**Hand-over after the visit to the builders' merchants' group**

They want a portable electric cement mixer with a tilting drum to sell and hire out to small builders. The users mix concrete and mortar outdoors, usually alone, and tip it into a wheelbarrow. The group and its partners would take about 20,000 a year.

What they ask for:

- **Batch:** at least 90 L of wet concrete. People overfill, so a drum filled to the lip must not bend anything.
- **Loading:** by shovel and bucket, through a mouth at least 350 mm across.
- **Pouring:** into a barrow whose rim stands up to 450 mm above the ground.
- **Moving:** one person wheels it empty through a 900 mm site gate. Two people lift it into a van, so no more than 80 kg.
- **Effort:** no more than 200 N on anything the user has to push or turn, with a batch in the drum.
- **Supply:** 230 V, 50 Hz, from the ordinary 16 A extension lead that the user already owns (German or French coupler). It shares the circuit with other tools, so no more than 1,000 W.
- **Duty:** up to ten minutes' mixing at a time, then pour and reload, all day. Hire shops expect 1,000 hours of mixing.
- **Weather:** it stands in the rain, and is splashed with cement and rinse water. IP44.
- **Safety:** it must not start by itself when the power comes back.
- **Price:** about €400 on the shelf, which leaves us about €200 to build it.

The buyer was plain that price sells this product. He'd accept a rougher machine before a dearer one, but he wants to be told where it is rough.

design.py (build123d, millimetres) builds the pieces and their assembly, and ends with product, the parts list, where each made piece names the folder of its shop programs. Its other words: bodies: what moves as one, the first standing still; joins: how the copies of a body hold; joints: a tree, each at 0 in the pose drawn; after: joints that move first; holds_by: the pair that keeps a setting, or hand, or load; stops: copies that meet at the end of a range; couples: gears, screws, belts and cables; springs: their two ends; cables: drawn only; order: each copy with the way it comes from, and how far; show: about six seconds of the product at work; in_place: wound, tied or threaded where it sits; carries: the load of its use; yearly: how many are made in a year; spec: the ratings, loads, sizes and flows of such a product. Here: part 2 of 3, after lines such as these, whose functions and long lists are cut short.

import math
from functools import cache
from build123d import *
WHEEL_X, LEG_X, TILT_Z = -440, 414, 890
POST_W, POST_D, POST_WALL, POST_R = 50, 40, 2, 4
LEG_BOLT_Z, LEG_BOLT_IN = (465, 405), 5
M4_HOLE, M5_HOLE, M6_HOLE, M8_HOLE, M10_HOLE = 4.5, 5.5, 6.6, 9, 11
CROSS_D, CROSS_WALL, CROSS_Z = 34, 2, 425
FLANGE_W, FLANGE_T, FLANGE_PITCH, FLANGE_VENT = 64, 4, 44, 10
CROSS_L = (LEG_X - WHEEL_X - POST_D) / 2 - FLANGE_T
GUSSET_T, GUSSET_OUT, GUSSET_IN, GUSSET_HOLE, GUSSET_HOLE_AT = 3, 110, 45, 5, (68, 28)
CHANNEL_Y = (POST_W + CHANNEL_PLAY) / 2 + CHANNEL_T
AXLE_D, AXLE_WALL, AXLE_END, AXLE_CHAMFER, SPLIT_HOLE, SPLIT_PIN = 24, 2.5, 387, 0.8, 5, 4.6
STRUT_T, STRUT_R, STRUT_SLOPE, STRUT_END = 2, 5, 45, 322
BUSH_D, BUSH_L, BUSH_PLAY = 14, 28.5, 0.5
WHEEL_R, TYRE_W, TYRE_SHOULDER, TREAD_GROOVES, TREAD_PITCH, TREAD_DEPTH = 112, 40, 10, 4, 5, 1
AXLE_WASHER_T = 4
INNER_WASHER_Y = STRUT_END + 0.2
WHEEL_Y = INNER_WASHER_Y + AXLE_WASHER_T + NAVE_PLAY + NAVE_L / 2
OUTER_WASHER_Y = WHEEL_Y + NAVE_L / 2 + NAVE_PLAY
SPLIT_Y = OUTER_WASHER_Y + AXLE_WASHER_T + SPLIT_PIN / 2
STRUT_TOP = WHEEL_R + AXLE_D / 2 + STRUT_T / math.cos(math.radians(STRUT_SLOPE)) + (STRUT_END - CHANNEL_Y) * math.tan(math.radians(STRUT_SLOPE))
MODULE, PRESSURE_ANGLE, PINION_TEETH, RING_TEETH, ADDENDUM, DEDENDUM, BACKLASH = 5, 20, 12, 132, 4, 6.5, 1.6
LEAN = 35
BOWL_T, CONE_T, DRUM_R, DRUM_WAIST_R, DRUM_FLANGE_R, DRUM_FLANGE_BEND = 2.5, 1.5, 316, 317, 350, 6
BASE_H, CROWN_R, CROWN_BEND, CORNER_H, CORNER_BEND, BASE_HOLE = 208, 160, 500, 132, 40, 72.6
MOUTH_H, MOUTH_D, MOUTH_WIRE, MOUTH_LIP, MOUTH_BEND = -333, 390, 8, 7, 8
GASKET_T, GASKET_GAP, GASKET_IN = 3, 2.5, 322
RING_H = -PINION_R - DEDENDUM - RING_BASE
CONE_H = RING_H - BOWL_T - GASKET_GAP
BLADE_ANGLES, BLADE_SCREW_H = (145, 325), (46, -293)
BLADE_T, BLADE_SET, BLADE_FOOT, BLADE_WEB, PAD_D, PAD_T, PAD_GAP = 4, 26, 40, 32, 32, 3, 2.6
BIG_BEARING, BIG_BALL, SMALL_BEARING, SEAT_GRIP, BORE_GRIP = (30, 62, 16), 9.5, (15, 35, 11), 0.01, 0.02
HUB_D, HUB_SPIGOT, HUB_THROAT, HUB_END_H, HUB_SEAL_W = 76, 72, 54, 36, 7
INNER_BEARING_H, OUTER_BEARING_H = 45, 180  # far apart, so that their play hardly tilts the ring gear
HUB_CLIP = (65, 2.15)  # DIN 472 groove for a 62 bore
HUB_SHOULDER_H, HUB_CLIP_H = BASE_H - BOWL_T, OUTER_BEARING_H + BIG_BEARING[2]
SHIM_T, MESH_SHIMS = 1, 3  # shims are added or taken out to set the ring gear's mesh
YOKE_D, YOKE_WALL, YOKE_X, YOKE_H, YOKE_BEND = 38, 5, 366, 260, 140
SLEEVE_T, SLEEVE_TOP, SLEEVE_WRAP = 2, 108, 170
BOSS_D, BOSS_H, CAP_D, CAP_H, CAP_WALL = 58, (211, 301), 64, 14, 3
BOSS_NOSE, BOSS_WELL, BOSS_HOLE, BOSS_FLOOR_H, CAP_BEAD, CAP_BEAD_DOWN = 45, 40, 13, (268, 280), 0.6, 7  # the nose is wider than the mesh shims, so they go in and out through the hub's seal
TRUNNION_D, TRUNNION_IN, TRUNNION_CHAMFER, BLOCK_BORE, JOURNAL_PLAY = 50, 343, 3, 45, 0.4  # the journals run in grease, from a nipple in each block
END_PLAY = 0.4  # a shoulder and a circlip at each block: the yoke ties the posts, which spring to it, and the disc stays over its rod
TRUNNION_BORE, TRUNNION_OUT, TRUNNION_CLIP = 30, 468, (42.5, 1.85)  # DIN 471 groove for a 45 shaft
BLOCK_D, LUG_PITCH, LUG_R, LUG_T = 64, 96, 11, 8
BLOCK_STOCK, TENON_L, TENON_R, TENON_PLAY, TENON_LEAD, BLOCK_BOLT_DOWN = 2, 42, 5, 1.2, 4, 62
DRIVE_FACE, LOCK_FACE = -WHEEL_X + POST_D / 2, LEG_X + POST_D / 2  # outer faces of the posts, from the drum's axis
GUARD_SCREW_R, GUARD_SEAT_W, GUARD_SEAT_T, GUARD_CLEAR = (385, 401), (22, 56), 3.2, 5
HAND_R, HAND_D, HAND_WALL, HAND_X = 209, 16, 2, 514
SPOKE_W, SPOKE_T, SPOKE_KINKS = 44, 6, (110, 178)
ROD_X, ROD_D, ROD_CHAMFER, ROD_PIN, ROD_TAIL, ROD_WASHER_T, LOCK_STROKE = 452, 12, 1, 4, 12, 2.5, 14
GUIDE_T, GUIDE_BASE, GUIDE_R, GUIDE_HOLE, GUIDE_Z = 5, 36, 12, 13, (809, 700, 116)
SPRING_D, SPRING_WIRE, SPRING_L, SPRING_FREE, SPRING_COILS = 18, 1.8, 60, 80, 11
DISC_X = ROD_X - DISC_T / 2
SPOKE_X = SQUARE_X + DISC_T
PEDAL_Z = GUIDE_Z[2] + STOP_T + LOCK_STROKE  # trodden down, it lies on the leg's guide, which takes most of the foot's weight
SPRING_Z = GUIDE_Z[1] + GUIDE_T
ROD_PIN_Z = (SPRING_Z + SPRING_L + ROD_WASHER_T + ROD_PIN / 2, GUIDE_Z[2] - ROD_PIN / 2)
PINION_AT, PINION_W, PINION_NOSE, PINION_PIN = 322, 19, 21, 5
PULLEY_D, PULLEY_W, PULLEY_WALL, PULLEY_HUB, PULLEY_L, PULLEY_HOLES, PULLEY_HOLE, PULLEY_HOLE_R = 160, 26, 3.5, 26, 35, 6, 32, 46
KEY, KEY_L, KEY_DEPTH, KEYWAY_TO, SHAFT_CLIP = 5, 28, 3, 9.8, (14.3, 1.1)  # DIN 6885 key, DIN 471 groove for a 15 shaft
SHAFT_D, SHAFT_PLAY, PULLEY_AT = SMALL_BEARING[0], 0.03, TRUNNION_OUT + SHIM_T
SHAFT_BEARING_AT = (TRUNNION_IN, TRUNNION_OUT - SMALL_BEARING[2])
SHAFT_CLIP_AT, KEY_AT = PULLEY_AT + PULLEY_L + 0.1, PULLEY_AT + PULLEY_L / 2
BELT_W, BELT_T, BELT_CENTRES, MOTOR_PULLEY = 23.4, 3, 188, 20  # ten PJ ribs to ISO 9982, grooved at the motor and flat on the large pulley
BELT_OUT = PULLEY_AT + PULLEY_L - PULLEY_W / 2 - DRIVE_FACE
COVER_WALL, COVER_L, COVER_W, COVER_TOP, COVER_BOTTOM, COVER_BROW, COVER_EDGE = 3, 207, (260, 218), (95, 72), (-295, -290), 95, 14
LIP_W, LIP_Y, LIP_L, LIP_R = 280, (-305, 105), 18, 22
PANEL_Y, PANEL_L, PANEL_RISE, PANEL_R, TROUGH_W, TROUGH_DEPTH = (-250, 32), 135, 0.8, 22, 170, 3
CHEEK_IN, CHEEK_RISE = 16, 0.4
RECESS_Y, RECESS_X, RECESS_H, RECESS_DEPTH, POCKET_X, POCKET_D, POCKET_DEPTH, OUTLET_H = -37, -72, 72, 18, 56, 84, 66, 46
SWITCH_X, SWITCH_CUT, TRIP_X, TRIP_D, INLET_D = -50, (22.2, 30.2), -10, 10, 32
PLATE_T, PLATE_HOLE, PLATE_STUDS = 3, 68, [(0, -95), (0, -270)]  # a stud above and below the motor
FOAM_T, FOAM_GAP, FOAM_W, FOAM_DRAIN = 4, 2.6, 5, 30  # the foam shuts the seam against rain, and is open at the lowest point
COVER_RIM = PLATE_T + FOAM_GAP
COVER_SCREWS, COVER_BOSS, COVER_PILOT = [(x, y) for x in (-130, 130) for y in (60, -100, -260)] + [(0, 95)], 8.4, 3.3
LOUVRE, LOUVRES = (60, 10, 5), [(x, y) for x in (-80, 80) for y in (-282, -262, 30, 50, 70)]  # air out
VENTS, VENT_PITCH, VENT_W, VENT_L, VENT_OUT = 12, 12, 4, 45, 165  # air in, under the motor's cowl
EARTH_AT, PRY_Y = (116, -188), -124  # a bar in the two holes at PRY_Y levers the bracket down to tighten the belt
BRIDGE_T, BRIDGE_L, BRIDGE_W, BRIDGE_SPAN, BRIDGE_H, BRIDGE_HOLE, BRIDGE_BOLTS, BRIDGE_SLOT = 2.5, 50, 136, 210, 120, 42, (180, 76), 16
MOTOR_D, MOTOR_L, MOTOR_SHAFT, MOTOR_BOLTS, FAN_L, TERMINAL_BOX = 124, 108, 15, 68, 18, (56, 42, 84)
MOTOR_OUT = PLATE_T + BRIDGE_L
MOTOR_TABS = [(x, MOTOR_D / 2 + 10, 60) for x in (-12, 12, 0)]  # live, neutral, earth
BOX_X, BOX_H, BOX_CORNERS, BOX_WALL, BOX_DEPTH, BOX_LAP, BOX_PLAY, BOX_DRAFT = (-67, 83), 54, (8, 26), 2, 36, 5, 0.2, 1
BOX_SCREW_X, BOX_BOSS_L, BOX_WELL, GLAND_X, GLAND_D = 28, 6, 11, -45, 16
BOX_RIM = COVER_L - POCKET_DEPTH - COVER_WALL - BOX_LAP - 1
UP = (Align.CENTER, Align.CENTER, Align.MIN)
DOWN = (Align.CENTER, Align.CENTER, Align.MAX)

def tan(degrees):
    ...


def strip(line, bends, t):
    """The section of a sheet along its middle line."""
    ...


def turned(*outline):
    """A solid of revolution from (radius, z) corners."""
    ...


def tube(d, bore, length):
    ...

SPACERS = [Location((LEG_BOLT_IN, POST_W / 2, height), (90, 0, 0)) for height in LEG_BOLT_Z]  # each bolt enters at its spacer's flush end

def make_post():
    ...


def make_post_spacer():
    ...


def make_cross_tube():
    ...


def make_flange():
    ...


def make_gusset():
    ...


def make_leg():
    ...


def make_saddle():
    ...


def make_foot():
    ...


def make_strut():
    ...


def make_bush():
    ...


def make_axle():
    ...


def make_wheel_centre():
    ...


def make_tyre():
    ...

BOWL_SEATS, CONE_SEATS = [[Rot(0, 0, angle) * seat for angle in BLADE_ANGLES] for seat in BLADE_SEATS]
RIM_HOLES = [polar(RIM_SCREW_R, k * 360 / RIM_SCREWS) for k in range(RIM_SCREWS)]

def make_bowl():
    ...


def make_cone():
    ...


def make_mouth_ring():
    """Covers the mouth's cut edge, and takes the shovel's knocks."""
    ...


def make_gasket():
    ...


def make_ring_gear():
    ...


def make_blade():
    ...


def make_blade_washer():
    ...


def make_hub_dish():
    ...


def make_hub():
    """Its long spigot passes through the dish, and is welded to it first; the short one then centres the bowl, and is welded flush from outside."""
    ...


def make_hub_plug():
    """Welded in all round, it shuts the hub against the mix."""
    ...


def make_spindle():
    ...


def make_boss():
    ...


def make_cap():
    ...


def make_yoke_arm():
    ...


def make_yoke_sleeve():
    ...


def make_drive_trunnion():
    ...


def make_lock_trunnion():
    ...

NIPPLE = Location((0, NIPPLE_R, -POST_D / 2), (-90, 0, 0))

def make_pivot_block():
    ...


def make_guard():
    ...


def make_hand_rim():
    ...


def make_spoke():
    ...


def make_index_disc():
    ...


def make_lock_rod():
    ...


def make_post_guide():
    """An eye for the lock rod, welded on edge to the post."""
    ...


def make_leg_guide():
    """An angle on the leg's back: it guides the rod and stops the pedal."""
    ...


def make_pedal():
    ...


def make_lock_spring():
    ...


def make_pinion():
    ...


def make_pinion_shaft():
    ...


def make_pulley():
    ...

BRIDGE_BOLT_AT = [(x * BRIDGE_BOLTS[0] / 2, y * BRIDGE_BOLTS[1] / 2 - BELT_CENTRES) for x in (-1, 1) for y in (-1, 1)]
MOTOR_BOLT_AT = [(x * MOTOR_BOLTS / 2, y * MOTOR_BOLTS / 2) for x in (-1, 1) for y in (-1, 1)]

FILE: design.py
PLATE_HOLES = [(PLATE_HOLE, (0, 0)), *[(M10_HOLE, at) for at in PLATE_STUDS], *[(M8_HOLE, (way * x / 2, y)) for way in (-1, 1) for x, y in ((LUG_PITCH, 0), (BRIDGE_BOLTS[0], PRY_Y))],
               *[(M6_HOLE, at) for at in BRIDGE_BOLT_AT], *[(M5_HOLE, at) for at in COVER_SCREWS], (M4_HOLE, EARTH_AT)]

def lip_outline(inset):
    with BuildSketch() as outline:
        with Locations((0, sum(LIP_Y) / 2)):
            RectangleRounded(LIP_W - 2 * inset, LIP_Y[1] - LIP_Y[0] - 2 * inset, LIP_R - inset)
    return outline.sketch


def make_motor_plate():
    length, width, high = LOUVRE
    with BuildPart() as hood:  # stands on z = 0 toward -z, open downward
        with BuildSketch(Plane.YZ):
            Polygon((width / 2, 0), (-width / 2, 0), (-width / 2, -high), align=None)
        extrude(amount=length / 2, both=True)
        with BuildSketch(Plane.XZ):
            Polygon((-length / 2, 0), (high - length / 2, -high), (length / 2 - high, -high), (length / 2, 0), align=None)
        extrude(amount=width, both=True, mode=Mode.INTERSECT)
    with BuildPart() as plate:
        extrude(lip_outline(0), amount=PLATE_T)
        for d, at in PLATE_HOLES:
            with Locations(at):
                Hole(d / 2)
        with Locations(*LOUVRES):
            add(hood.part)
        with Locations(*[(x, y, PLATE_T) for x, y in LOUVRES]):
            add(hood.part, mode=Mode.SUBTRACT)
    return plate.part


def make_case_gasket():
    with BuildPart() as gasket:
        with BuildSketch():
            add(lip_outline(0))
            add(lip_outline(FOAM_W), mode=Mode.SUBTRACT)
            with Locations((0, LIP_Y[0])):
                Rectangle(FOAM_DRAIN, 4 * FOAM_W, mode=Mode.SUBTRACT)
        extrude(amount=FOAM_T)
    return gasket.part


def make_motor_bracket():
    side = [(BRIDGE_W / 2, BRIDGE_L - BRIDGE_T / 2), (BRIDGE_W / 2, BRIDGE_T / 2), (BRIDGE_SPAN / 2, BRIDGE_T / 2)]
    with BuildPart() as bracket:
        with BuildSketch(Plane.XZ):
            add(strip([(-x, z) for x, z in side[::-1]] + side, 1.5 * BRIDGE_T, BRIDGE_T))
        extrude(amount=BRIDGE_H / 2, both=True)
        fillet(bracket.edges().filter_by(Axis.Z).filter_by(lambda e: abs(e.center().X) > BRIDGE_SPAN / 2 - 1), 5)
        with BuildSketch():
            Circle(BRIDGE_HOLE / 2)
            with Locations(*MOTOR_BOLT_AT):
                Circle(M6_HOLE / 2)
            with GridLocations(*BRIDGE_BOLTS, 2, 2):
                SlotCenterToCenter(BRIDGE_SLOT, M6_HOLE, rotation=90)  # the bracket slides down to tighten the belt
        extrude(amount=BRIDGE_L, mode=Mode.SUBTRACT)
    return bracket.part


def cover_side(inset):
    """The hood from the side, with its rounded brow."""
    with BuildSketch() as side:
        Polygon((COVER_BOTTOM[0] + inset, 0), (COVER_TOP[0] - inset, 0), (COVER_TOP[1] - inset, COVER_L - inset), (COVER_BOTTOM[1] + inset, COVER_L - inset), align=None)
        fillet(side.vertices().group_by(Axis.Y)[-1].sort_by(Axis.X)[-1], COVER_BROW - inset)
    return side.sketch


def cover_form(inset, wider=0):
    """The hood, tapered for the mould."""
    with BuildPart() as form:
        with BuildSketch(Plane.YZ):
            add(cover_side(inset))
        extrude(amount=LIP_W, both=True)
        with BuildSketch(Plane.XZ):
            back, front = [w / 2 - inset + wider for w in COVER_W]
            Polygon((-back, 0), (back, 0), (front, COVER_L), (-front, COVER_L), align=None)
        extrude(amount=2 * LIP_W, both=True, mode=Mode.INTERSECT)
        if not wider:
            fillet(form.edges().filter_by(lambda e: e.center().Z > 1 and (abs(e.center().X) > 1 or e.center().Y < COVER_BOTTOM[1] + COVER_EDGE)), COVER_EDGE - inset)
    return form.part


@cache
def cover_body(inset=0):
    """The solid cover; inset by its wall, it is the hollow."""
    with BuildPart() as trough:  # between the two lower corners
        for z, y in ((0, COVER_BOTTOM[0]), (COVER_L, COVER_BOTTOM[1])):
            with BuildSketch(Plane.XY.offset(z)):
                half, floor = TROUGH_W / 2 + inset / 3, y + TROUGH_DEPTH + inset
                Polygon((-half - 20, floor - 12), (half + 20, floor - 12), (half, floor), (-half, floor), align=None)
        loft()
    with BuildPart() as body:
        add(cover_form(inset))
        add(trough.part, mode=Mode.SUBTRACT)
        if not inset:  # on each side, a cheek that follows the brow, and a raised panel
            with BuildPart():
                with BuildSketch(Plane.YZ):
                    add(cover_side(CHEEK_IN))
                    split(bisect_by=Plane.YZ.offset(RECESS_Y))
                extrude(amount=LIP_W, both=True)
                add(cover_form(0, CHEEK_RISE), mode=Mode.INTERSECT)
            with BuildPart():
                with BuildSketch(Plane.YZ):
                    with Locations((sum(PANEL_Y) / 2, 0)):
                        RectangleRounded(PANEL_Y[1] - PANEL_Y[0], 2 * PANEL_L, PANEL_R)
                extrude(amount=LIP_W, both=True)
                add(cover_form(0, PANEL_RISE), mode=Mode.INTERSECT)
        with BuildPart() as lip:
            extrude(lip_outline(inset), amount=LIP_L - inset, taper=2)
            fillet(lip.faces().sort_by(Axis.Z)[-1].edges(), 5 - inset)
        front = Plane((0, RECESS_Y, COVER_L), x_dir=(1, 0, 0), z_dir=(0, 0, -1))
        for width, high, x in ((POCKET_X - RECESS_X, RECESS_H, (POCKET_X + RECESS_X) / 2), (LIP_W / 2, OUTLET_H, POCKET_X + LIP_W / 4)):
            with BuildPart(mode=Mode.SUBTRACT) as recess:  # for the switches, and to lead the supply cord out sideways
                with BuildSketch(front), Locations((x, 0)):
                    RectangleRounded(width + 2 * inset, high + 2 * inset, 8 + inset)
                extrude(amount=RECESS_DEPTH + inset, taper=5)
                fillet(recess.faces().sort_by(Axis.Z)[0].edges(), 2 + inset)
        with BuildPart(mode=Mode.SUBTRACT) as pocket:  # for the cord's socket
            with BuildSketch(front), Locations((POCKET_X, 0)):
                Circle(POCKET_D / 2 + inset)
            extrude(amount=POCKET_DEPTH + inset, taper=8)
            fillet(pocket.faces().sort_by(Axis.Z)[0].edges(), 4 + inset)
    return body.part


def box_outline(inset):
    with BuildSketch() as outline:
        with Locations((sum(BOX_X) / 2, 0)):
            Rectangle(BOX_X[1] - BOX_X[0] - 2 * inset, BOX_H - 2 * inset)
        for end, r in zip((0, -1), BOX_CORNERS):
            fillet(outline.vertices().group_by(Axis.X)[end], r - inset)
    return outline.sketch


def box_collar():
    """Stands inside the cover round switch, trip and inlet, with a boss for the switch box's screw."""
    rim = Plane.XY.shift_origin((0, RECESS_Y, 0)).offset(BOX_RIM)
    with BuildPart() as collar:
        for inset, taper, mode in ((0, -0.5, Mode.ADD), (BOX_WALL, 0.5, Mode.SUBTRACT)):
            with BuildSketch(rim):
                add(box_outline(inset))
            extrude(amount=COVER_L - RECESS_DEPTH - 1 - BOX_RIM, taper=taper, mode=mode)
        with Locations(rim), Locations((BOX_SCREW_X, 0, -BOX_BOSS_L)):
            Cone(COVER_BOSS / 2, COVER_BOSS / 2 + 0.3, BOX_BOSS_L + BOX_LAP + COVER_WALL, align=UP)
            Cone(COVER_PILOT / 2 + 0.05, COVER_PILOT / 2 - 0.1, BOX_BOSS_L + BOX_LAP + 1, align=UP, mode=Mode.SUBTRACT)
    return collar.part

@cache
def make_cover():
    with BuildPart() as cover:
        add(cover_body())
        add(cover_body(COVER_WALL) - box_collar(), mode=Mode.SUBTRACT)
        split(bisect_by=Plane.XY.offset(COVER_RIM))
        with BuildSketch(Plane.XY.offset(PLATE_T)), Locations(*COVER_SCREWS):  # screw bosses: they stand on the plate, and set the gasket's squeeze
            Circle(COVER_BOSS / 2)
        extrude(amount=LIP_L - PLATE_T - 2, taper=-1)
        with BuildSketch(Plane.XY.offset(COVER_RIM)):  # a rib ties each to the lip
            for x, y in COVER_SCREWS:
                with Locations(Location((x, y), 90 - 90 * x / abs(x or 1))), Locations((COVER_BOSS / 2 + 1, 0)):
                    Rectangle(4, 1.6)
        extrude(amount=LIP_L - COVER_RIM - 2, taper=-1)
        with Locations(*[(x, y, PLATE_T) for x, y in COVER_SCREWS]):
            Cone(COVER_PILOT / 2 + 0.05, COVER_PILOT / 2 - 0.1, LIP_L - PLATE_T - COVER_WALL, align=UP, mode=Mode.SUBTRACT)
        with BuildSketch(Plane.XY.offset(COVER_L)), Locations((0, RECESS_Y)):
            with Locations((SWITCH_X, 0)):
                Rectangle(*SWITCH_CUT)
            with Locations((TRIP_X, 0)):
                Circle(TRIP_D / 2 + 0.2)
            with Locations((POCKET_X, 0)):
                Circle(INLET_D / 2 + 0.2)
        extrude(amount=-POCKET_DEPTH - 2 * COVER_WALL, mode=Mode.SUBTRACT)
        with BuildSketch(Plane.XZ.offset(-COVER_BOTTOM[0])), Locations((0, VENT_OUT)), GridLocations(VENT_PITCH, 0, VENTS, 1):
            SlotOverall(VENT_L, VENT_W, rotation=90)
        extrude(amount=-20, taper=1, mode=Mode.SUBTRACT)
    return cover.part


def box_form(inset=0):
    """The solid switch box on the collar's rim, with its skirt and the well for its screw; inset by its wall, it is the hollow."""
    with BuildPart() as form:
        extrude(box_outline(inset), amount=BOX_DEPTH - inset, taper=BOX_DRAFT)
        fillet(form.faces().sort_by(Axis.Z)[-1].edges(), 3 - inset)
        with BuildSketch(Plane.XY.offset(BOX_WALL - inset)):
            add(box_outline(inset - BOX_WALL - BOX_PLAY))
        extrude(amount=inset - BOX_WALL - BOX_LAP, taper=-BOX_DRAFT)
        with Locations((BOX_SCREW_X, 0, BOX_BOSS_L + BOX_WALL - inset)):
            Cone(BOX_WELL / 2 + inset, BOX_WELL / 2 + inset + BOX_DEPTH * tan(BOX_DRAFT), BOX_DEPTH, align=UP, mode=Mode.SUBTRACT)
    return form.part


GLAND_SEAT = Location((GLAND_X, BOX_H / 2 - BOX_DEPTH / 2 * tan(BOX_DRAFT), BOX_DEPTH / 2), (BOX_DRAFT - 90, 0, 0))


def gland_hole():
    with BuildPart() as hole, Locations(Location(GLAND_SEAT.position, (-90, 0, 0))):
        Cylinder(GLAND_D / 2 + 0.2, 2 * BOX_DEPTH)
    return hole.part

def make_switch_box():
    with BuildPart() as box:
        add(box_form())
        add(box_form(BOX_WALL), mode=Mode.SUBTRACT)
        add(gland_hole(), mode=Mode.SUBTRACT)
        with Locations((BOX_SCREW_X, 0)):
            Hole(M4_HOLE / 2)
    return box.part


# ---- Bought parts

HEX = {4: (7, 2.8, 3.2), 6: (10, 4, 5.2), 8: (13, 5.3, 6.8), 10: (16, 6.4, 8.4), 12: (18, 7.5, 10.8)}  # across flats, head, nut
NYLON_COLLAR = {4: 1.8, 6: 1.8, 8: 2.4}
PAN = {4: (8, 3.1), 4.2: (8, 3.5), 5: (9.5, 3.7), 6: (12, 4.6), 8: (16, 6)}


def hexagon(flats, height, bore=0):
    with BuildPart() as part:
        with BuildSketch():
            RegularPolygon(flats / 2, 6, major_radius=False)
            if bore:
                Circle(bore / 2, mode=Mode.SUBTRACT)
        extrude(amount=height)
        with Locations((0, 0, height)):
            Cone(flats / 2 + 1.7 * height, 0.48 * flats, height, align=DOWN, mode=Mode.INTERSECT)
    return part.part


@cache
def bolt(d, length):
    with BuildPart() as part:
        add(hexagon(*HEX[d][:2]))
        Cylinder(d / 2, length, align=DOWN)
    return part.part


@cache
def screw(d, length):
    with BuildPart() as part:
        Cylinder(PAN[d][0] / 2, PAN[d][1], align=UP)
        fillet(part.faces().sort_by(Axis.Z)[-1].edges(), PAN[d][1] / 2)
        with Locations((0, 0, PAN[d][1])):
            for turn in (0, 90):
                Box(d, d / 5, d * 0.8, rotation=(0, 0, turn), mode=Mode.SUBTRACT)
        Cylinder(d / 2, length, align=DOWN)
    return part.part


@cache
def lock_nut(d):
    with BuildPart() as nut:
        add(hexagon(HEX[d][0], HEX[d][2], d))
        add(tube(0.93 * HEX[d][0], d, HEX[d][2] + NYLON_COLLAR[d]))
    return nut.part


def make_dome_nut():
    with BuildPart() as nut:
        add(hexagon(13, 6.4))
        Cylinder(6.1, 9.8, align=UP)
        with Locations((0, 0, 9.8)):
            Sphere(6.1)
        Cylinder(8 / 2, 9.6, align=UP, mode=Mode.SUBTRACT)
    return nut.part


def bearing(bore, outside, width, ball=0):
    """The inner ring, and the outer ring with seals and balls; these are drawn as one hoop in the inner ring's race."""
    split_d = bore + 0.32 * (outside - bore)
    with BuildPart() as outer:
        add(tube(outside, outside - 0.3 * (outside - bore), width))
        with Locations((0, 0, 0.3)):
            add(tube(outside - 1, split_d + 0.1, width - 0.6))
    if not ball:
        return tube(split_d, bore, width), outer.part
    hoop, race = [Pos(0, 0, width / 2) * Torus((bore + outside) / 4, ball / 2 + play) for play in (0, 0.05)]
    return tube(split_d, bore, width) - race, outer.part + hoop


def shaft_circlip(groove, t, lug, back, gap):
    with BuildPart() as ring:
        with BuildSketch():
            with Locations((0, 0.2 * back)):
                Circle(groove / 2 + 0.8 * back)
            Rectangle(gap + 1.6 * lug, groove / 2 + lug - 1, align=(Align.CENTER, Align.MAX))
            Circle(groove / 2, mode=Mode.SUBTRACT)
            Rectangle(gap, groove, align=(Align.CENTER, Align.MAX), mode=Mode.SUBTRACT)
        extrude(amount=t)
    return ring.part


def make_hub_circlip():
    with BuildPart() as ring:
        with BuildSketch():
            Circle(HUB_CLIP[0] / 2)
            with Locations((0, -1.1)):
                Circle(HUB_CLIP[0] / 2 - 4.4, mode=Mode.SUBTRACT)
            with Locations((0, 4.2 - HUB_CLIP[0] / 2)):
                Rectangle(18, 5.6)
            Rectangle(8.1, HUB_CLIP[0], align=(Align.CENTER, Align.MAX), mode=Mode.SUBTRACT)
        extrude(amount=2)
    return ring.part


def make_hub_seal():
    r, out, w = BOSS_NOSE / 2, BIG_BEARING[1] / 2, HUB_SEAL_W
    return turned((out - 0.8, 0), (out, 0.7), (out, w - 0.7), (out - 0.8, w), (out - 3, w), (out - 3, 2), (r + 3, 2), (r + 3, w - 0.4), (r + 1.6, w - 0.4),
                  (r, 5), (r + 1.5, 1.4), (r, 0.7), (r, 0.3), (r + 1.5, 0))


def make_grease_nipple():
    with BuildPart() as nipple:
        add(turned((0, -5.5), (2.4, -5.5), (3, -4.9), (3, 3), (2.45, 4.4), (2.45, 5.8), (3.25, 6.8), (3.25, 7.9), (1.6, 10.5), (0, 10.5)))
        add(hexagon(7, 3))
    return nipple.part


def make_gland():
    with BuildPart() as gland:
        add(turned((0, -7), (GLAND_D / 2, -7), (GLAND_D / 2, 8), (8.6, 8), (8.6, 18), (6.2, 23), (0, 23)))
        with Locations((0, 0, 0), (0, 0, 7)):
            add(hexagon(19, 5.5))
        Hole(5)
    return gland.part


def spring_pin(d, length):
    with BuildPart() as pin:
        with BuildSketch():
            Circle(d / 2)
            Circle(0.3 * d, mode=Mode.SUBTRACT)
            Rectangle(0.12 * d, d, align=(Align.CENTER, Align.MAX), mode=Mode.SUBTRACT)
        extrude(amount=length / 2, both=True)
    return pin.part


def make_split_pin():
    d, r = SPLIT_PIN, AXLE_D / 2
    with BuildPart() as pin:
        Cylinder(d / 2, AXLE_D + 5)
        with Locations(Location((0, 0, r + 3.7), (90, 0, 0))):
            Torus(3.4, 1.2)
        for way in (-1, 1):  # the legs, bent apart
            with Locations(Location((0, 0, -r - 1), (0, way * 115, 0))):
                Box(d / 2, d + 0.02, 12, align=UP)
    return pin.part


def make_key():
    with BuildPart() as key:
        with BuildSketch():
            SlotOverall(KEY_L, KEY)
        extrude(amount=KEY)
    return key.part


def make_belt():
    big, small = PULLEY_D / 2, MOTOR_PULLEY / 2
    lean = -math.degrees(math.asin((big - small) / BELT_CENTRES))
    with BuildPart() as belt:
        for grow, mode in ((BELT_T, Mode.ADD), (0, Mode.SUBTRACT)):
            (x0, y0), (x1, y1) = polar(big + grow, lean), polar(small + grow, lean)
            with BuildSketch():
                with BuildLine():
                    ThreePointArc((x0, y0), (0, big + grow), (-x0, y0))
                    ThreePointArc((x1, y1 - BELT_CENTRES), (0, -BELT_CENTRES - small - grow), (-x1, y1 - BELT_CENTRES))
                    for way in (-1, 1):
                        Line((way * x0, y0), (way * x1, y1 - BELT_CENTRES))
                make_face()
            extrude(amount=BELT_W / 2, both=True, mode=mode)
    return belt.part


MOTOR_GLAND = Pos(0, (MOTOR_D + TERMINAL_BOX[1]) / 2, TERMINAL_BOX[2] + 6)
MOTOR_EARTH = (MOTOR_D / 2 + 8, 0, 30)


def make_motor():  # totally enclosed; the capacitor lies in its terminal box
    r, (wide, high, long), cowl, end = MOTOR_D / 2, TERMINAL_BOX, MOTOR_L - 14, MOTOR_L + FAN_L + 7
    with BuildPart() as motor:
        add(turned((MOTOR_SHAFT / 2 + 0.05, -4), (20, -4), (20, 0), (r - 6, 0), (r - 3, 25), (r, 25), (r, MOTOR_L - 25), (r - 3, MOTOR_L - 25), (r - 6, MOTOR_L), (MOTOR_SHAFT / 2 + 0.05, MOTOR_L)))
        with Locations(*MOTOR_BOLT_AT):
            Cylinder(6 / 2, 12, align=UP, mode=Mode.SUBTRACT)
        add(turned((r + 3, cowl), (r + 4, cowl), (r + 4, end - 4), (r, end), (0, end), (0, end - 1), (r - 0.4, end - 1), (r + 3, end - 4.4)))  # the cowl blows along the shell
        with Locations((0, 0, cowl + 4)), PolarLocations(r - 1.5, 4, 45):
            Box(10, 10, 6)
        with Locations((0, 0, end)), PolarLocations(r / 2 + 4, 14):
            Box(r / 2, 6, 4, mode=Mode.SUBTRACT)
        with Locations(MOTOR_GLAND):
            Box(wide, high, long, align=DOWN)
            with Locations((0, -high / 2, -long / 2)):
                Box(wide - 12, 12, long - 12)
            with Locations((0, 0, -2)):
                Box(wide - 4, high - 4, long - 4, align=DOWN, mode=Mode.SUBTRACT)
            Cylinder(GLAND_D / 2 - 1, 6, mode=Mode.SUBTRACT)
            add(make_gland())
        with Locations((0, MOTOR_TABS[0][1], MOTOR_TABS[0][2] - 8)):
            Box(40, 18, 12, align=DOWN)  # terminal block
        with Locations(*MOTOR_TABS):
            Box(6.3, 0.8, 9, align=DOWN)
        with Locations(MOTOR_EARTH):
            Box(9, 6.3, 0.8, align=(Align.MAX, Align.CENTER, Align.CENTER))
    return motor.part


def make_rotor():
    r, seat = MOTOR_SHAFT / 2, MOTOR_PULLEY / 2
    a, b, fan = BELT_OUT - MOTOR_OUT - BELT_W / 2 - 0.5, BELT_OUT - MOTOR_OUT + BELT_W / 2 + 0.5, MOTOR_L + 3
    with BuildPart() as rotor:  # its end carries the belt, between two collars
        add(turned((0, a - 2), (seat + 2, a - 2), (seat + 2, a), (seat, a), (seat, b), (seat + 2, b), (seat + 2, -4.2), (r, -4.2), (r, MOTOR_L + 0.2), (15, MOTOR_L + 0.2),
                   (15, fan + 2), (0, fan + 2)))
        with Locations((0, 0, fan)):
            Cylinder(MOTOR_D / 2 - 3, 2, align=UP)
        with Locations((0, 0, fan)), PolarLocations(MOTOR_D / 2 - 20, 9):
            Box(32, 2, FAN_L, align=UP)
    return rotor.part


def tabs(z, *places):
    """Push-on tabs 6.3 x 0.8 that hang from z, in the part that is being built."""
    with Locations(*[(x, y, z) for x, y in places]):
        Box(0.8, 6.3, 9, align=DOWN)


SWITCH_L, SWITCH_TABS = 36, [(0, -5.5), (0, 5.5), (10, -5.5), (10, 5.5)]
TRIP_TABS, INLET_TABS = [(0, 7), (0, -7)], [(-9.5, 0), (9.5, 0), (0, -9.5)]


def make_switch():
    with BuildPart() as housing:
        Box(32, 25, 2.2, align=UP)
        fillet(housing.edges().filter_by(Axis.Z), 1)
        Box(29.9, 21.9, SWITCH_L, align=DOWN)
        with BuildSketch(Plane.XZ):  # snap wedges
            Polygon((14.9, -COVER_WALL), (14.9, -11), (15.7, -COVER_WALL), align=None)
            mirror(about=Plane.YZ)
        extrude(amount=4.9, both=True)
        with Locations((0, 0, -5.7)):
            Box(27.9, 20.5, 10, align=UP, mode=Mode.SUBTRACT)
        with Locations(Location((0, 0, 1.1), (90, 0, 0))):
            Cylinder(0.65, 21.4, mode=Mode.SUBTRACT)
        tabs(-SWITCH_L, *SWITCH_TABS)
    return housing.part


def make_switch_cap():
    with BuildPart() as cap:
        Box(32, 25, 9, align=UP)
        fillet(cap.edges().filter_by(Axis.Z), 1.5)
        Box(30.4, 23.4, 8.2, align=UP, mode=Mode.SUBTRACT)
    return cap.part


def make_rocker():
    with BuildPart() as rocker:
        with BuildSketch(Plane.XZ):
            Circle(13.8)
            Polygon((0, 4), (-13.8, 6), (-13.8, -2), (13.8, -2), (13.8, 6), align=None, mode=Mode.INTERSECT)
        extrude(amount=10.1, both=True)
        Cylinder(0.6, 21.3, rotation=(90, 0, 0))
    return rocker.part


def make_trip():
    with BuildPart() as body:
        with Locations((0, 0, -COVER_WALL)):
            Box(15, 28, 30, align=DOWN)
            Cylinder(TRIP_D / 2, COVER_WALL + 9, align=UP)
        tabs(-COVER_WALL - 30, *TRIP_TABS)
    return body.part


def make_trip_button():
    with BuildPart() as button:
        Cylinder(4, 7, align=UP)
        fillet(button.faces().sort_by(Axis.Z)[-1].edges(), 2.5)
    return button.part


def make_reset_cap():
    r = TRIP_D / 2
    return turned((r, 0), (r + 1.5, 0), (r + 1.5, 4), (r + 0.5, 11), (r - 1.5, 13), (0, 13), (0, 12), (r - 2, 12), (r - 0.5, 10.5), (r, 4))


def make_inlet():
    """A CEE 7/7 plug in a collar: its body, 36.5 by 17.5, fills the coupler's well, under pins of 4.8 at 19."""
    with BuildPart() as inlet:
        add(turned((0, -14), (INLET_D / 2, -14), (INLET_D / 2, 0), (25, 0), (25, 26), (23, 26), (23, 3), (18.25, 3), (18.25, 20.5), (0, 20.5)))
        with Locations((0, 0, 20.5)):
            with Locations(*INLET_TABS[:2]):
                Cylinder(2.4, 19, align=UP)
            with GridLocations(0, 36.4, 1, 2):
                Box(9, 6, 17, align=DOWN, mode=Mode.SUBTRACT)  # channels with the two earth strips
            with GridLocations(0, 31, 1, 2):
                Box(4, 1, 17, align=DOWN)
            with Locations((0, 10)):
                Cylinder(2.6, 16, align=DOWN, mode=Mode.SUBTRACT)  # for a French coupler's earth pin
        tabs(-14, *INLET_TABS)
    return inlet.part


def make_earth_lug():
    with BuildPart() as lug:
        with BuildSketch():
            Circle(4)
            Rectangle(7, 2.8, align=(Align.MIN, Align.CENTER))
            Circle(4.3 / 2, mode=Mode.SUBTRACT)
        extrude(amount=0.75)
        with Locations(Location((6.5, 0, 2.15), (0, 90, 0))):
            Cylinder(2.15, 10, align=UP)
    return lug.part


# ---- Places

FLIP, TO_X, TO_Y, FROM_Y = Rot(180, 0, 0), Rot(0, 90, 0), Rot(-90, 0, 0), Rot(90, 0, 0)
OUTWARD = Plane((0, 0, 0), x_dir=(0, -1, 0), z_dir=(-1, 0, 0)).location
HALVES = WHEEL_POST, LEG_POST = Pos(WHEEL_X, 0, 0), Pos(LEG_X, 0, 0) * Rot(0, 0, 180)
CASE, LOCK_BLOCK = [half * Pos(-POST_D / 2, 0, TILT_Z) * OUTWARD for half in HALVES]
SIDES = [Pos(WHEEL_X + LEG_BOLT_IN, 0, 0) * Rot(0, 0, turn) for turn in (0, 180)]
AXLES = [side * Pos(0, 0, WHEEL_R) * FROM_Y for side in SIDES]
JOINT = [Pos((WHEEL_X + LEG_X) / 2, y * FLANGE_PITCH / 2, CROSS_Z + z * FLANGE_PITCH / 2) * TO_X for y in (-1, 1) for z in (-1, 1)]
YOKE = Pos(0, 0, TILT_Z) * Rot(LEAN, 0, 0)
DRIVE, LOCK = YOKE * OUTWARD, YOKE * Rot(0, 0, 180) * OUTWARD
SHAFT, INDEX = DRIVE * Rot(0, 0, 180 / PINION_TEETH), LOCK * Rot(0, 0, -LEAN)
SEATS = [YOKE * seat for seat in BOWL_SEATS + CONE_SEATS]
ROD = Pos(ROD_X, 0, 0)
MOTOR = CASE * Pos(0, -BELT_CENTRES, MOTOR_OUT)
SWITCH = CASE * Pos(SWITCH_X, RECESS_Y, COVER_L - RECESS_DEPTH) * Rot(0, 0, 90)
TRIP = CASE * Pos(TRIP_X, RECESS_Y, COVER_L - RECESS_DEPTH)
INLET = CASE * Pos(POCKET_X, RECESS_Y, COVER_L - POCKET_DEPTH)
EARTH = CASE * Pos(*EARTH_AT, PLATE_T)
BOX = CASE * Pos(0, RECESS_Y, BOX_RIM) * FLIP
GLAND = BOX * GLAND_SEAT
WASHER_T = 1.6
# Through bolts of the stand: the place in the middle of the post, with z toward the head, and half the grip
THROUGH = [(WHEEL_POST * Pos(LEG_BOLT_IN, 0, LEG_BOLT_Z[0]) * TO_Y, CHANNEL_Y), *[(Pos(LEG_X - LEG_BOLT_IN, 0, z) * FROM_Y, CHANNEL_Y) for z in LEG_BOLT_Z],
           *[(half * Pos(0, 0, TILT_Z - BLOCK_BOLT_DOWN) * FROM_Y, POST_W / 2) for half in HALVES]]
STRUT_BOLT = WHEEL_POST * Pos(LEG_BOLT_IN, 0, LEG_BOLT_Z[1]) * TO_Y


def z(height):
    return Pos(0, 0, height)


def copies(part, places):
    return [place * part for place in places]


if __name__ == "__main__":
    (big_inner, big_outer), (small_inner, small_outer) = bearing(*BIG_BEARING, BIG_BALL), bearing(*SMALL_BEARING)
    hub_bearings = [YOKE * z(h) for h in (INNER_BEARING_H, OUTER_BEARING_H)]
    shaft_bearings = [DRIVE * z(at) for at in SHAFT_BEARING_AT]
    guard_screws = [YOKE * Pos(-r, 0, -TRUNNION_D / 2 - GUARD_SEAT_T) * FLIP for r in GUARD_SCREW_R]
    lugs = [CASE * Pos(way * LUG_PITCH / 2, 0, 0) for way in (-1, 1)]
    studs = [CASE * Pos(*at, 0) for at in PLATE_STUDS]
    bridge_bolts = [CASE * Pos(*at, 0) for at in BRIDGE_BOLT_AT]
    assembly = Compound(children=[
        *copies(make_post(), HALVES),  # Post
        *copies(make_post_spacer(), [half * at for half in HALVES for at in SPACERS]),  # Post spacer
        *copies(make_cross_tube(), [half * Pos(POST_D / 2, 0, CROSS_Z) * TO_X for half in HALVES]),  # Cross tube
        *copies(make_flange(), [half * Pos(POST_D / 2 + CROSS_L, 0, CROSS_Z) * TO_X for half in HALVES]),  # Flange
        *copies(make_gusset(), [half * Pos(POST_D / 2, GUSSET_T / 2, CROSS_Z + CROSS_D / 2) * FROM_Y for half in HALVES]),  # Gusset
        LEG_POST * make_leg(),  # Leg-1
        Pos(LEG_X, 0, 0) * make_foot(),  # Foot-1
        WHEEL_POST * make_saddle(),  # Saddle-1
        *copies(make_strut(), [side * Pos(0, -CHANNEL_Y, STRUT_TOP) * Rot(STRUT_SLOPE, 0, 0) for side in SIDES]),  # Strut
        *copies(make_bush(), [side * Pos(0, -CHANNEL_Y, LEG_BOLT_Z[1]) * FROM_Y for side in SIDES]),  # Bush
        AXLES[0] * make_axle(),  # Axle-1
        *copies(make_wheel_centre(), [axle * z(WHEEL_Y) for axle in AXLES]),  # Wheel centre
        *copies(make_tyre(), [axle * z(WHEEL_Y) for axle in AXLES]),  # Tyre

        *copies(tube(44, 25, AXLE_WASHER_T), [axle * z(y) for y in (INNER_WASHER_Y, OUTER_WASHER_Y) for axle in AXLES]),  # Axle washer
        *copies(make_split_pin(), [axle * z(SPLIT_Y) * TO_Y for axle in AXLES]),  # Split pin
        *copies(bolt(6, 16), [*[at * z(-FLANGE_T) * FLIP for at in JOINT], *[at * FLIP for at in bridge_bolts]]),  # Bolt M6
        *copies(lock_nut(6), [*[at * z(FLANGE_T) for at in JOINT], *[at * z(PLATE_T + BRIDGE_T + WASHER_T) for at in bridge_bolts]]),  # Lock nut M6
        *copies(tube(12, 6.4, WASHER_T), [at * z(PLATE_T + BRIDGE_T) for at in bridge_bolts]),  # Washer M6
        *copies(bolt(8, 65), [at * z(half + WASHER_T) for at, half in THROUGH]),  # Stand bolt
        *copies(tube(16, 8.4, WASHER_T), [*[at * z(half) for at, half in THROUGH], *[at * z(PLATE_T) for at in studs]]),  # Washer M8
        STRUT_BOLT * z(CHANNEL_Y + BUSH_L) * bolt(8, 120),  # Strut bolt-1
        *copies(make_dome_nut(), [*[at * FLIP * z(half) for at, half in THROUGH[:3]], STRUT_BOLT * FLIP * z(CHANNEL_Y + BUSH_L)]),  # Dome nut, thread lock
        YOKE * make_bowl(),  # Bowl-1
        YOKE * make_cone(),  # Cone-1
        YOKE * z(MOUTH_H) * make_mouth_ring(),  # Mouth ring-1
        YOKE * z(CONE_H - (GASKET_T - GASKET_GAP) / 2) * make_gasket(),  # Gasket-1
        YOKE * z(RING_H) * make_ring_gear(),  # Ring gear-1
        *copies(screw(6, 16), [YOKE * Pos(*at, CONE_H - CONE_T) * FLIP for at in RIM_HOLES]),  # Rim screw, thread lock
        *copies(make_blade(), [YOKE * Rot(0, 0, angle) for angle in BLADE_ANGLES]),  # Blade

        *copies(make_blade_washer(), [seat * z(-PAD_GAP - 0.15) for seat in SEATS]),  # Blade washer
        *copies(screw(8, 20), [YOKE * seat * z(t) for seats, t in ((BOWL_SEATS, BOWL_T), (CONE_SEATS, CONE_T)) for seat in seats]),  # Blade screw
        *copies(lock_nut(8), [*[seat * FLIP * z(PAD_GAP + BLADE_T) for seat in SEATS], *[at * FLIP * z(half) for at, half in THROUGH[3:]], *[at * z(PLATE_T) for at in lugs], *[at * z(PLATE_T + WASHER_T) for at in studs]]),  # Lock nut M8
        YOKE * make_hub(),  # Hub-1
        YOKE * z(HUB_END_H) * make_hub_plug(),  # Hub plug-1
        YOKE * make_hub_dish(),  # Hub dish-1
        *copies(big_inner, hub_bearings),  # Hub bearing inner
        *copies(big_outer, hub_bearings),  # Hub bearing outer
        YOKE * z(HUB_CLIP_H) * make_hub_circlip(),  # Hub circlip-1
        YOKE * z(BASE_H) * FLIP * make_hub_seal(),  # Hub seal-1
        YOKE * make_spindle(),  # Spindle-1
        *copies(tube(42, 30.06, SHIM_T), [YOKE * z(HUB_CLIP_H + k * SHIM_T) for k in range(MESH_SHIMS)]),  # Mesh shim
        YOKE * z(BOSS_FLOOR_H[1]) * bolt(12, 35),  # Spindle bolt, thread lock-1
        YOKE * make_boss(),  # Boss-1
        YOKE * z(BOSS_H[1]) * make_cap(),  # Cap-1
        *copies(make_yoke_arm(), [YOKE * Rot(0, 0, turn) for turn in (180, 0)]),  # Yoke arm
        YOKE * Pos(-YOKE_X, 0, 0) * Rot(0, 0, 180 - SLEEVE_WRAP / 2) * make_yoke_sleeve(),  # Yoke sleeve-1
        DRIVE * make_drive_trunnion(),  # Drive trunnion-1
        INDEX * make_lock_trunnion(),  # Lock trunnion-1
        *copies(make_pivot_block(), [CASE, LOCK_BLOCK]),  # Pivot block
        *copies(make_grease_nipple(), [block * NIPPLE for block in (CASE, LOCK_BLOCK)]),  # Grease nipple
        *copies(shaft_circlip(TRUNNION_CLIP[0], 1.75, 6.7, 4.7, 5.6), [DRIVE * z(DRIVE_FACE + END_PLAY), LOCK * z(LOCK_FACE + END_PLAY)]),  # Trunnion circlip
        YOKE * make_guard(),  # Guard-1
        *copies(tube(10, 5.3, 0.5), guard_screws),  # Guard washer
        *copies(screw(5, 10), [at * z(0.5) for at in guard_screws]),  # Guard screw
        INDEX * z(DISC_X) * make_index_disc(),  # Index disc-1
        LOCK * z(SPOKE_X) * make_spoke(),  # Spoke-1
        LOCK * z(HAND_X) * make_hand_rim(),  # Handwheel rim-1
        LOCK * z(SPOKE_X + SPOKE_T) * tube(20, 10.5, 2),  # Handwheel washer-1
        LOCK * z(SPOKE_X + SPOKE_T + 2) * bolt(10, 25),  # Handwheel bolt, thread lock-1
        ROD * make_lock_rod(),  # Lock rod-1
        *copies(make_post_guide(), [ROD * z(at) for at in GUIDE_Z[:2]]),  # Post guide
        ROD * z(GUIDE_Z[2]) * make_leg_guide(),  # Leg guide-1
        ROD * z(SPRING_Z) * make_lock_spring(),  # Lock spring-1
        ROD * z(SPRING_Z + SPRING_L) * tube(24, 13, ROD_WASHER_T),  # Rod washer-1
        *copies(spring_pin(ROD_PIN, 24), [ROD * z(at) * FROM_Y for at in ROD_PIN_Z]),  # Rod pin
        ROD * z(PEDAL_Z) * make_pedal(),  # Pedal-1
        DRIVE * z(PINION_AT) * make_pinion(),  # Pinion-1
        SHAFT * z(PINION_AT + PINION_W / 2) * FROM_Y * spring_pin(PINION_PIN, 40),  # Pinion pin-1
        SHAFT * make_pinion_shaft(),  # Pinion shaft-1
        *copies(small_inner, shaft_bearings),  # Shaft bearing inner
        *copies(small_outer, shaft_bearings),  # Shaft bearing outer
        SHAFT * z(TRUNNION_OUT) * tube(21, 15.06, SHIM_T),  # Pulley shim-1
        SHAFT * Pos(SHAFT_D / 2 - KEY_DEPTH, 0, KEY_AT) * TO_X * make_key(),  # Key-1
        SHAFT * z(PULLEY_AT) * make_pulley(),  # Pulley-1
        SHAFT * z(SHAFT_CLIP_AT) * shaft_circlip(SHAFT_CLIP[0], 1, 3.6, 2.2, 3.3),  # Pulley circlip-1
        CASE * z(BELT_OUT) * make_belt(),  # Belt-1
        CASE * make_motor_plate(),  # Motor plate-1
        *copies(bolt(8, 25), [at * z(-LUG_T) * FLIP for at in lugs]),  # Plate bolt
        *copies(turned((0, 0), (4.5, 0), (4.5, 1), (4, 1), (4, 16), (0, 16)), studs),  # Plate stud
        CASE * Pos(0, -BELT_CENTRES, PLATE_T) * make_motor_bracket(),  # Motor bracket-1
        MOTOR * make_motor(),  # Motor-1
        MOTOR * make_rotor(),  # Motor rotor-1
        *copies(screw(6, 12), [MOTOR * Pos(*at, -BRIDGE_T) * FLIP for at in MOTOR_BOLT_AT]),  # Motor screw, thread lock
        EARTH * z(-PLATE_T) * FLIP * screw(4, 12),  # Earth screw-1
        EARTH * Rot(0, 0, 90) * make_earth_lug(),  # Earth lug-1
        EARTH * z(0.75) * tube(8, 4.3, 0.5),  # Earth washer-1
        EARTH * z(1.25) * lock_nut(4),  # Earth nut-1
        CASE * z(PLATE_T - (FOAM_T - FOAM_GAP) / 2) * make_case_gasket(),  # Case gasket-1
        CASE * make_cover(),  # Cover-1
        *copies(screw(4.2, 13), [*[CASE * Pos(*at, 0) * FLIP for at in COVER_SCREWS], BOX * Pos(BOX_SCREW_X, 0, BOX_BOSS_L + BOX_WALL)]),  # Cover screw
        SWITCH * make_switch(),  # Switch-1
        SWITCH * z(1.1) * Rot(0, -8, 0) * make_rocker(),  # Rocker-1
        SWITCH * z(2.2) * make_switch_cap(),  # Switch cap-1
        TRIP * make_trip(),  # Overload trip-1
        TRIP * z(9) * make_trip_button(),  # Reset button-1
        TRIP * hexagon(16, 5, TRIP_D),  # Trip nut-1
        TRIP * z(5) * make_reset_cap(),  # Reset cap-1
        INLET * make_inlet(),  # Inlet-1
        INLET * z(-COVER_WALL) * FLIP * hexagon(36, 4, INLET_D),  # Inlet nut-1
        BOX * make_switch_box(),  # Switch box-1
        GLAND * make_gland(),  # Gland-1
        GLAND * z(-BOX_WALL) * FLIP * hexagon(22, 5, GLAND_D),  # Gland nut-1
    ])


# ---- The product

def each(name, *numbers):
    """The names of copies: each("Post", 1, 2)."""
    return [f"{name}-{k}" for k in numbers or (1,)]


def span(name, first, last):
    return each(name, *range(first, last + 1))


def point(place, *at):
    return [round(v, 3) for v in (place * Pos(*at)).position]


def way(place, *direction):
    return [round(v, 5) for v in (place * Pos(*direction)).position - place.position]


def put(names, direction=None, travel=60):
    step = {"put": [names] if isinstance(names, str) else names}
    return step | {"from": list(direction), "travel": travel} if direction else step


def through_mouth(name, seat, inward=180):
    return {"put": [name], "path": [way(seat, 0, 0, -inward), way(YOKE, 0, 0, -500)]}


def blade_fixing(k):
    return put(f"Blade screw-{k}", way(SEATS[k - 1], *ABOVE), 25), through_mouth(f"Lock nut M8-{k}", SEATS[k - 1])


def group(name, *steps):
    return {"group": name, "steps": list(steps)}


def made(material, finish, *names):
    return {name: {"folder": name.lower().replace(" ", "_"), "material": material, "finish": finish} for name in names}


def unit(name, finish, material, grams, **more):
    return {"bought": name, "finish": finish, "material": material, "grams": grams, **more}


def thread(male, d, pitch, start, end, at=(0, 0)):
    return {"male": male, "d": d, "pitch": pitch, "from": [*at, start], "to": [*at, end]}


def core(colour, *ends, d=2.8):
    """A wire in the motor case, through (place, point, direction)."""
    return {"d": d, "finish": f"{colour} plastic", "through": [["frame", point(place, *at), way(place, *direction)] for place, at, direction in ends]}


GREEN, BLACK, BLACK_PLASTIC, ZINC = "#58d82e paint", "black paint", "#221e20 plastic", "zinc steel"
MILD, DRAWING, STRONG = "mild steel S235", "steel DC01", "structural steel S355"
RIGHT, LEFT, BACK, FRONT, ABOVE, BELOW = (1, 0, 0), (-1, 0, 0), (0, 1, 0), (0, -1, 0), (0, 0, 1), (0, 0, -1)
BASEWARD, MOUTHWARD, PIVOT = way(YOKE, *ABOVE), way(YOKE, *BELOW), [0, 0, TILT_Z]
HUB_BEARINGS, SHAFT_BEARINGS = [[[f"{name} bearing {ring}-{k}" for ring in ("inner", "outer")] for k in (1, 2)] for name in ("Hub", "Shaft")]
# The thermostat lies in series with the windings; once open, it stays so until the switch is put off, and the drum cannot start by itself
MOTOR_NAME = "induction motor 230 V 900 W 2800 rpm, IP44, class F, with self-holding 150 C winding thermostat, fan, cowl, run capacitor, terminal box with gland, and 20 mm shaft end for 10 PJ ribs"
TRIP_NAME, BEARING_NAME = "thermal overload breaker 5 A 230 V, push to reset, M10x1", "ball bearing 6206-2RS C3, 30 x 62 x 16"
# Pressing the rocker closes the contacts, and a coil across the switch's output holds them: after a power cut or a trip they drop out until it is pressed again
SWITCH_NAME = "two-pole no-volt release rocker switch 16 A 230 V, with holding coil and splash cap, IP54, for a 30 x 22 cut-out"
DRUM_RATIO, BELT_RATIO = RING_TEETH / PINION_TEETH, PULLEY_D / MOTOR_PULLEY
MIXING, POURING = -270, -90  # tilts: the mouth 35 degrees above level on one side, and 35 below on the other

inlet_tab, switch_tab, trip_tab = [[(place, (*at, tip), BELOW) for at in tabs_at] for place, tabs_at, tip in
                                   ((INLET, INLET_TABS, -23), (SWITCH, SWITCH_TABS, -SWITCH_L - 9), (TRIP, TRIP_TABS, -COVER_WALL - 39))]
motor_tab = [(MOTOR, at, ABOVE) for at in MOTOR_TABS]


def into(end):
    return end[0], end[1], [-v for v in end[2]]


def in_box(x, y, direction):
    return BOX, (x, y, BOX_DEPTH - 10), direction


def motor_cable(x=0, y=0):
    """From gland to gland: long enough to lift the cover off, and too short to reach belt or pulley."""
    return [(GLAND, (x, y, -7), ABOVE), (GLAND, (x, y, 23), ABOVE), (CASE, (x - 58, y - 118, 160), ABOVE), (CASE, (-28, y - 106, 194 - x), RIGHT),
            (MOTOR * MOTOR_GLAND, (-x, y, 23), BELOW), (MOTOR * MOTOR_GLAND, (-x, y, -7), BELOW)]


product = {
    "name": "Cement mixer, 200 L class, 900 W",
    "yearly": 20000,
    "pieces": {
        **made(MILD, GREEN, "Post", "Cross tube", "Flange", "Gusset", "Blade", "Spoke", "Index disc", "Handwheel rim", "Post guide", "Hub", "Hub plug", "Mouth ring"),
        **made(DRAWING, GREEN, "Bowl", "Cone", "Hub dish"),
        **made("cast iron", GREEN, "Ring gear"),
        **made("ductile iron", GREEN, "Pivot block"),
        **made(MILD, BLACK, "Leg", "Saddle", "Bush", "Axle", "Yoke sleeve", "Leg guide", "Motor bracket"),
        **made(DRAWING, BLACK, "Foot", "Strut", "Motor plate"),
        **made(STRONG, BLACK, "Yoke arm", "Boss", "Drive trunnion", "Lock trunnion", "Lock rod", "Pedal"),
        **made(MILD, ZINC, "Post spacer"),
        **made("steel C45", "blackened steel", "Spindle", "Pinion shaft"),
        **made("sintered steel", ZINC, "Pinion"),
        **made("aluminium A380", "aluminium", "Pulley"),
        **made("spring steel", ZINC, "Lock spring"),
        **made("HDPE", BLACK_PLASTIC, "Cap"),
        **made("PP V0", BLACK_PLASTIC, "Cover"),  # flame-retardant, for it holds the mains parts; PP bears wet cement
        **made("PP", "#58d82e plastic", "Guard"),
        **made("PP V0", "light grey plastic", "Switch box"),
        **made("PA6", "#85888f plastic", "Wheel centre"),
        **made("rubber NR", "black rubber", "Tyre"),
        **made("rubber EPDM", "black rubber", "Gasket", "Blade washer"),
        **made("foam", "black rubber", "Case gasket"),  # closed-cell EPDM
        **{name: {"bought": size, "finish": ZINC} for name, size in {
            "Axle washer": "ISO7089 M24", "Bolt M6": "ISO4017 M6x16", "Lock nut M6": "ISO7040 M6", "Washer M6": "ISO7089 M6",
            "Stand bolt": "ISO4017 M8x65", "Washer M8": "ISO7089 M8", "Strut bolt": "ISO4017 M8x120", "Dome nut, thread lock": "DIN1587 M8",
            "Rim screw, thread lock": "ISO7045 M6x16", "Blade screw": "ISO7045 M8x20", "Lock nut M8": "ISO7040 M8", "Spindle bolt, thread lock": "ISO4017 M12x35",
            "Guard screw": "ISO7045 M5x10", "Guard washer": "DIN137 M5", "Handwheel washer": "ISO7089 M10", "Handwheel bolt, thread lock": "ISO4017 M10x25", "Rod washer": "ISO7089 M12",
            "Plate bolt": "ISO4017 M8x25",
            "Motor screw, thread lock": "ISO7045 M6x12", "Earth screw": "ISO7045 M4x12", "Earth nut": "ISO10511 M4", "Cover screw": "TAPPING 4.2x13", "Trip nut": "ISO4035 M10x1"}.items()},
        "Split pin": unit("opened split pin ISO1234 5 x 36, in 24 mm pin", ZINC, "steel", 6, set=True),
        "Plate stud": unit("weld stud M8 x 16, ISO 13918", "steel", "mild steel", 6, threads=[thread(True, 8, 1.25, 1, 16)]),
        "Hub bearing inner": unit(BEARING_NAME, "steel", "bearing steel 100Cr6", 65),
        "Hub bearing outer": unit(BEARING_NAME, "steel", "bearing steel 100Cr6", 135),
        **{f"Shaft bearing {ring}": {"bought": "BEARING 6202-2RS"} for ring in ("inner", "outer")},
        "Hub circlip": unit("bore circlip DIN 472 62 x 2, groove 65 x 2.15", "blackened steel", "spring steel", 11, flexible=True),
        "Hub seal": unit("rotary shaft seal 45 x 62 x 7, type AS, nbr", "black rubber", "rubber", 22),

        "Trunnion circlip": unit("shaft circlip DIN 471 45 x 1.75, groove 42.5 x 1.85", "blackened steel", "spring steel", 7.2, flexible=True),
        "Grease nipple": unit("straight cone grease nipple M6x1, DIN 71412", ZINC, "zinc steel", 3.1, threads=[thread(True, 6, 1, -5.5, 0)]),
        "Pulley circlip": unit("shaft circlip DIN 471 15 x 1, groove 14.3 x 1.1", "blackened steel", "spring steel", 0.7, flexible=True),
        "Mesh shim": unit("shim ring 30 x 42 x 1, steel, DIN 988", "steel", "steel", 5),
        "Pulley shim": unit("shim ring 15 x 21 x 1, steel, DIN 988", "steel", "steel", 1.3),  # picked from 0.5 to 1.5, to take up the shaft's end play
        "Pinion pin": unit("spring pin 5 x 40, ISO 8752", ZINC, "spring steel", 4),
        "Rod pin": unit("spring pin 4 x 24, ISO 8752", ZINC, "spring steel", 1.5),
        "Key": unit("parallel key DIN6885 A 5 x 5 x 28, steel C45", "steel", "steel C45", 5.3),
        "Belt": unit("ribbed belt 10PJ686", "black rubber", "rubber", 60),
        "Motor": unit(MOTOR_NAME, "aluminium", "steel", 6000, threads=[thread(False, 6, 1, 0, 12, at) for at in MOTOR_BOLT_AT]),
        "Motor rotor": unit(MOTOR_NAME, "steel", "steel", 500),
        "Earth washer": unit("toothed lock washer M4, DIN 6797 A, 4.3 x 8 x 0.5", ZINC, "spring steel", 0.1),
        "Earth lug": unit("ring terminal for M4 earth stud, insulated, 1.5 mm2", "red plastic", "copper", 0.7),
        "Switch": unit(SWITCH_NAME, "#b8b8bc plastic", "PA6", 35),
        "Switch cap": unit(SWITCH_NAME, "clear", "silicone", 2),
        "Rocker": unit(SWITCH_NAME, "red plastic", "PC", 3),
        "Overload trip": unit(TRIP_NAME, ZINC, "PA6", 20, threads=[thread(True, TRIP_D, 1, -COVER_WALL, 9)]),
        "Reset button": unit(TRIP_NAME, "red plastic", "PA6", 1),
        "Reset cap": unit("clear splash cap for a push-button breaker, M10x1", "clear", "silicone", 1, threads=[thread(False, TRIP_D, 1, 0, 4)]),
        "Gland": unit("nylon cable gland M16x1.5 with sealing ring, grips 4.5 to 10 mm, IP68", "light grey plastic", "PA6", 6, threads=[thread(True, GLAND_D, 1.5, 0, -7)]),
        "Gland nut": unit("hex lock nut M16x1.5, 22 across flats, 5 high", "light grey plastic", "PA6", 1.2, threads=[thread(False, GLAND_D, 1.5, 0, 5)]),
        "Inlet": unit("mains inlet plug CEE 7/7 with collar, 16 A 230 V, IP44, panel thread M32x1.5", BLACK_PLASTIC, "PA6", 45, threads=[thread(True, INLET_D, 1.5, 0, -14)]),
        "Inlet nut": unit("hex lock nut M32x1.5, 36 across flats, 4 high", BLACK_PLASTIC, "PA6", 2, threads=[thread(False, INLET_D, 1.5, 0, 4)]),
    },
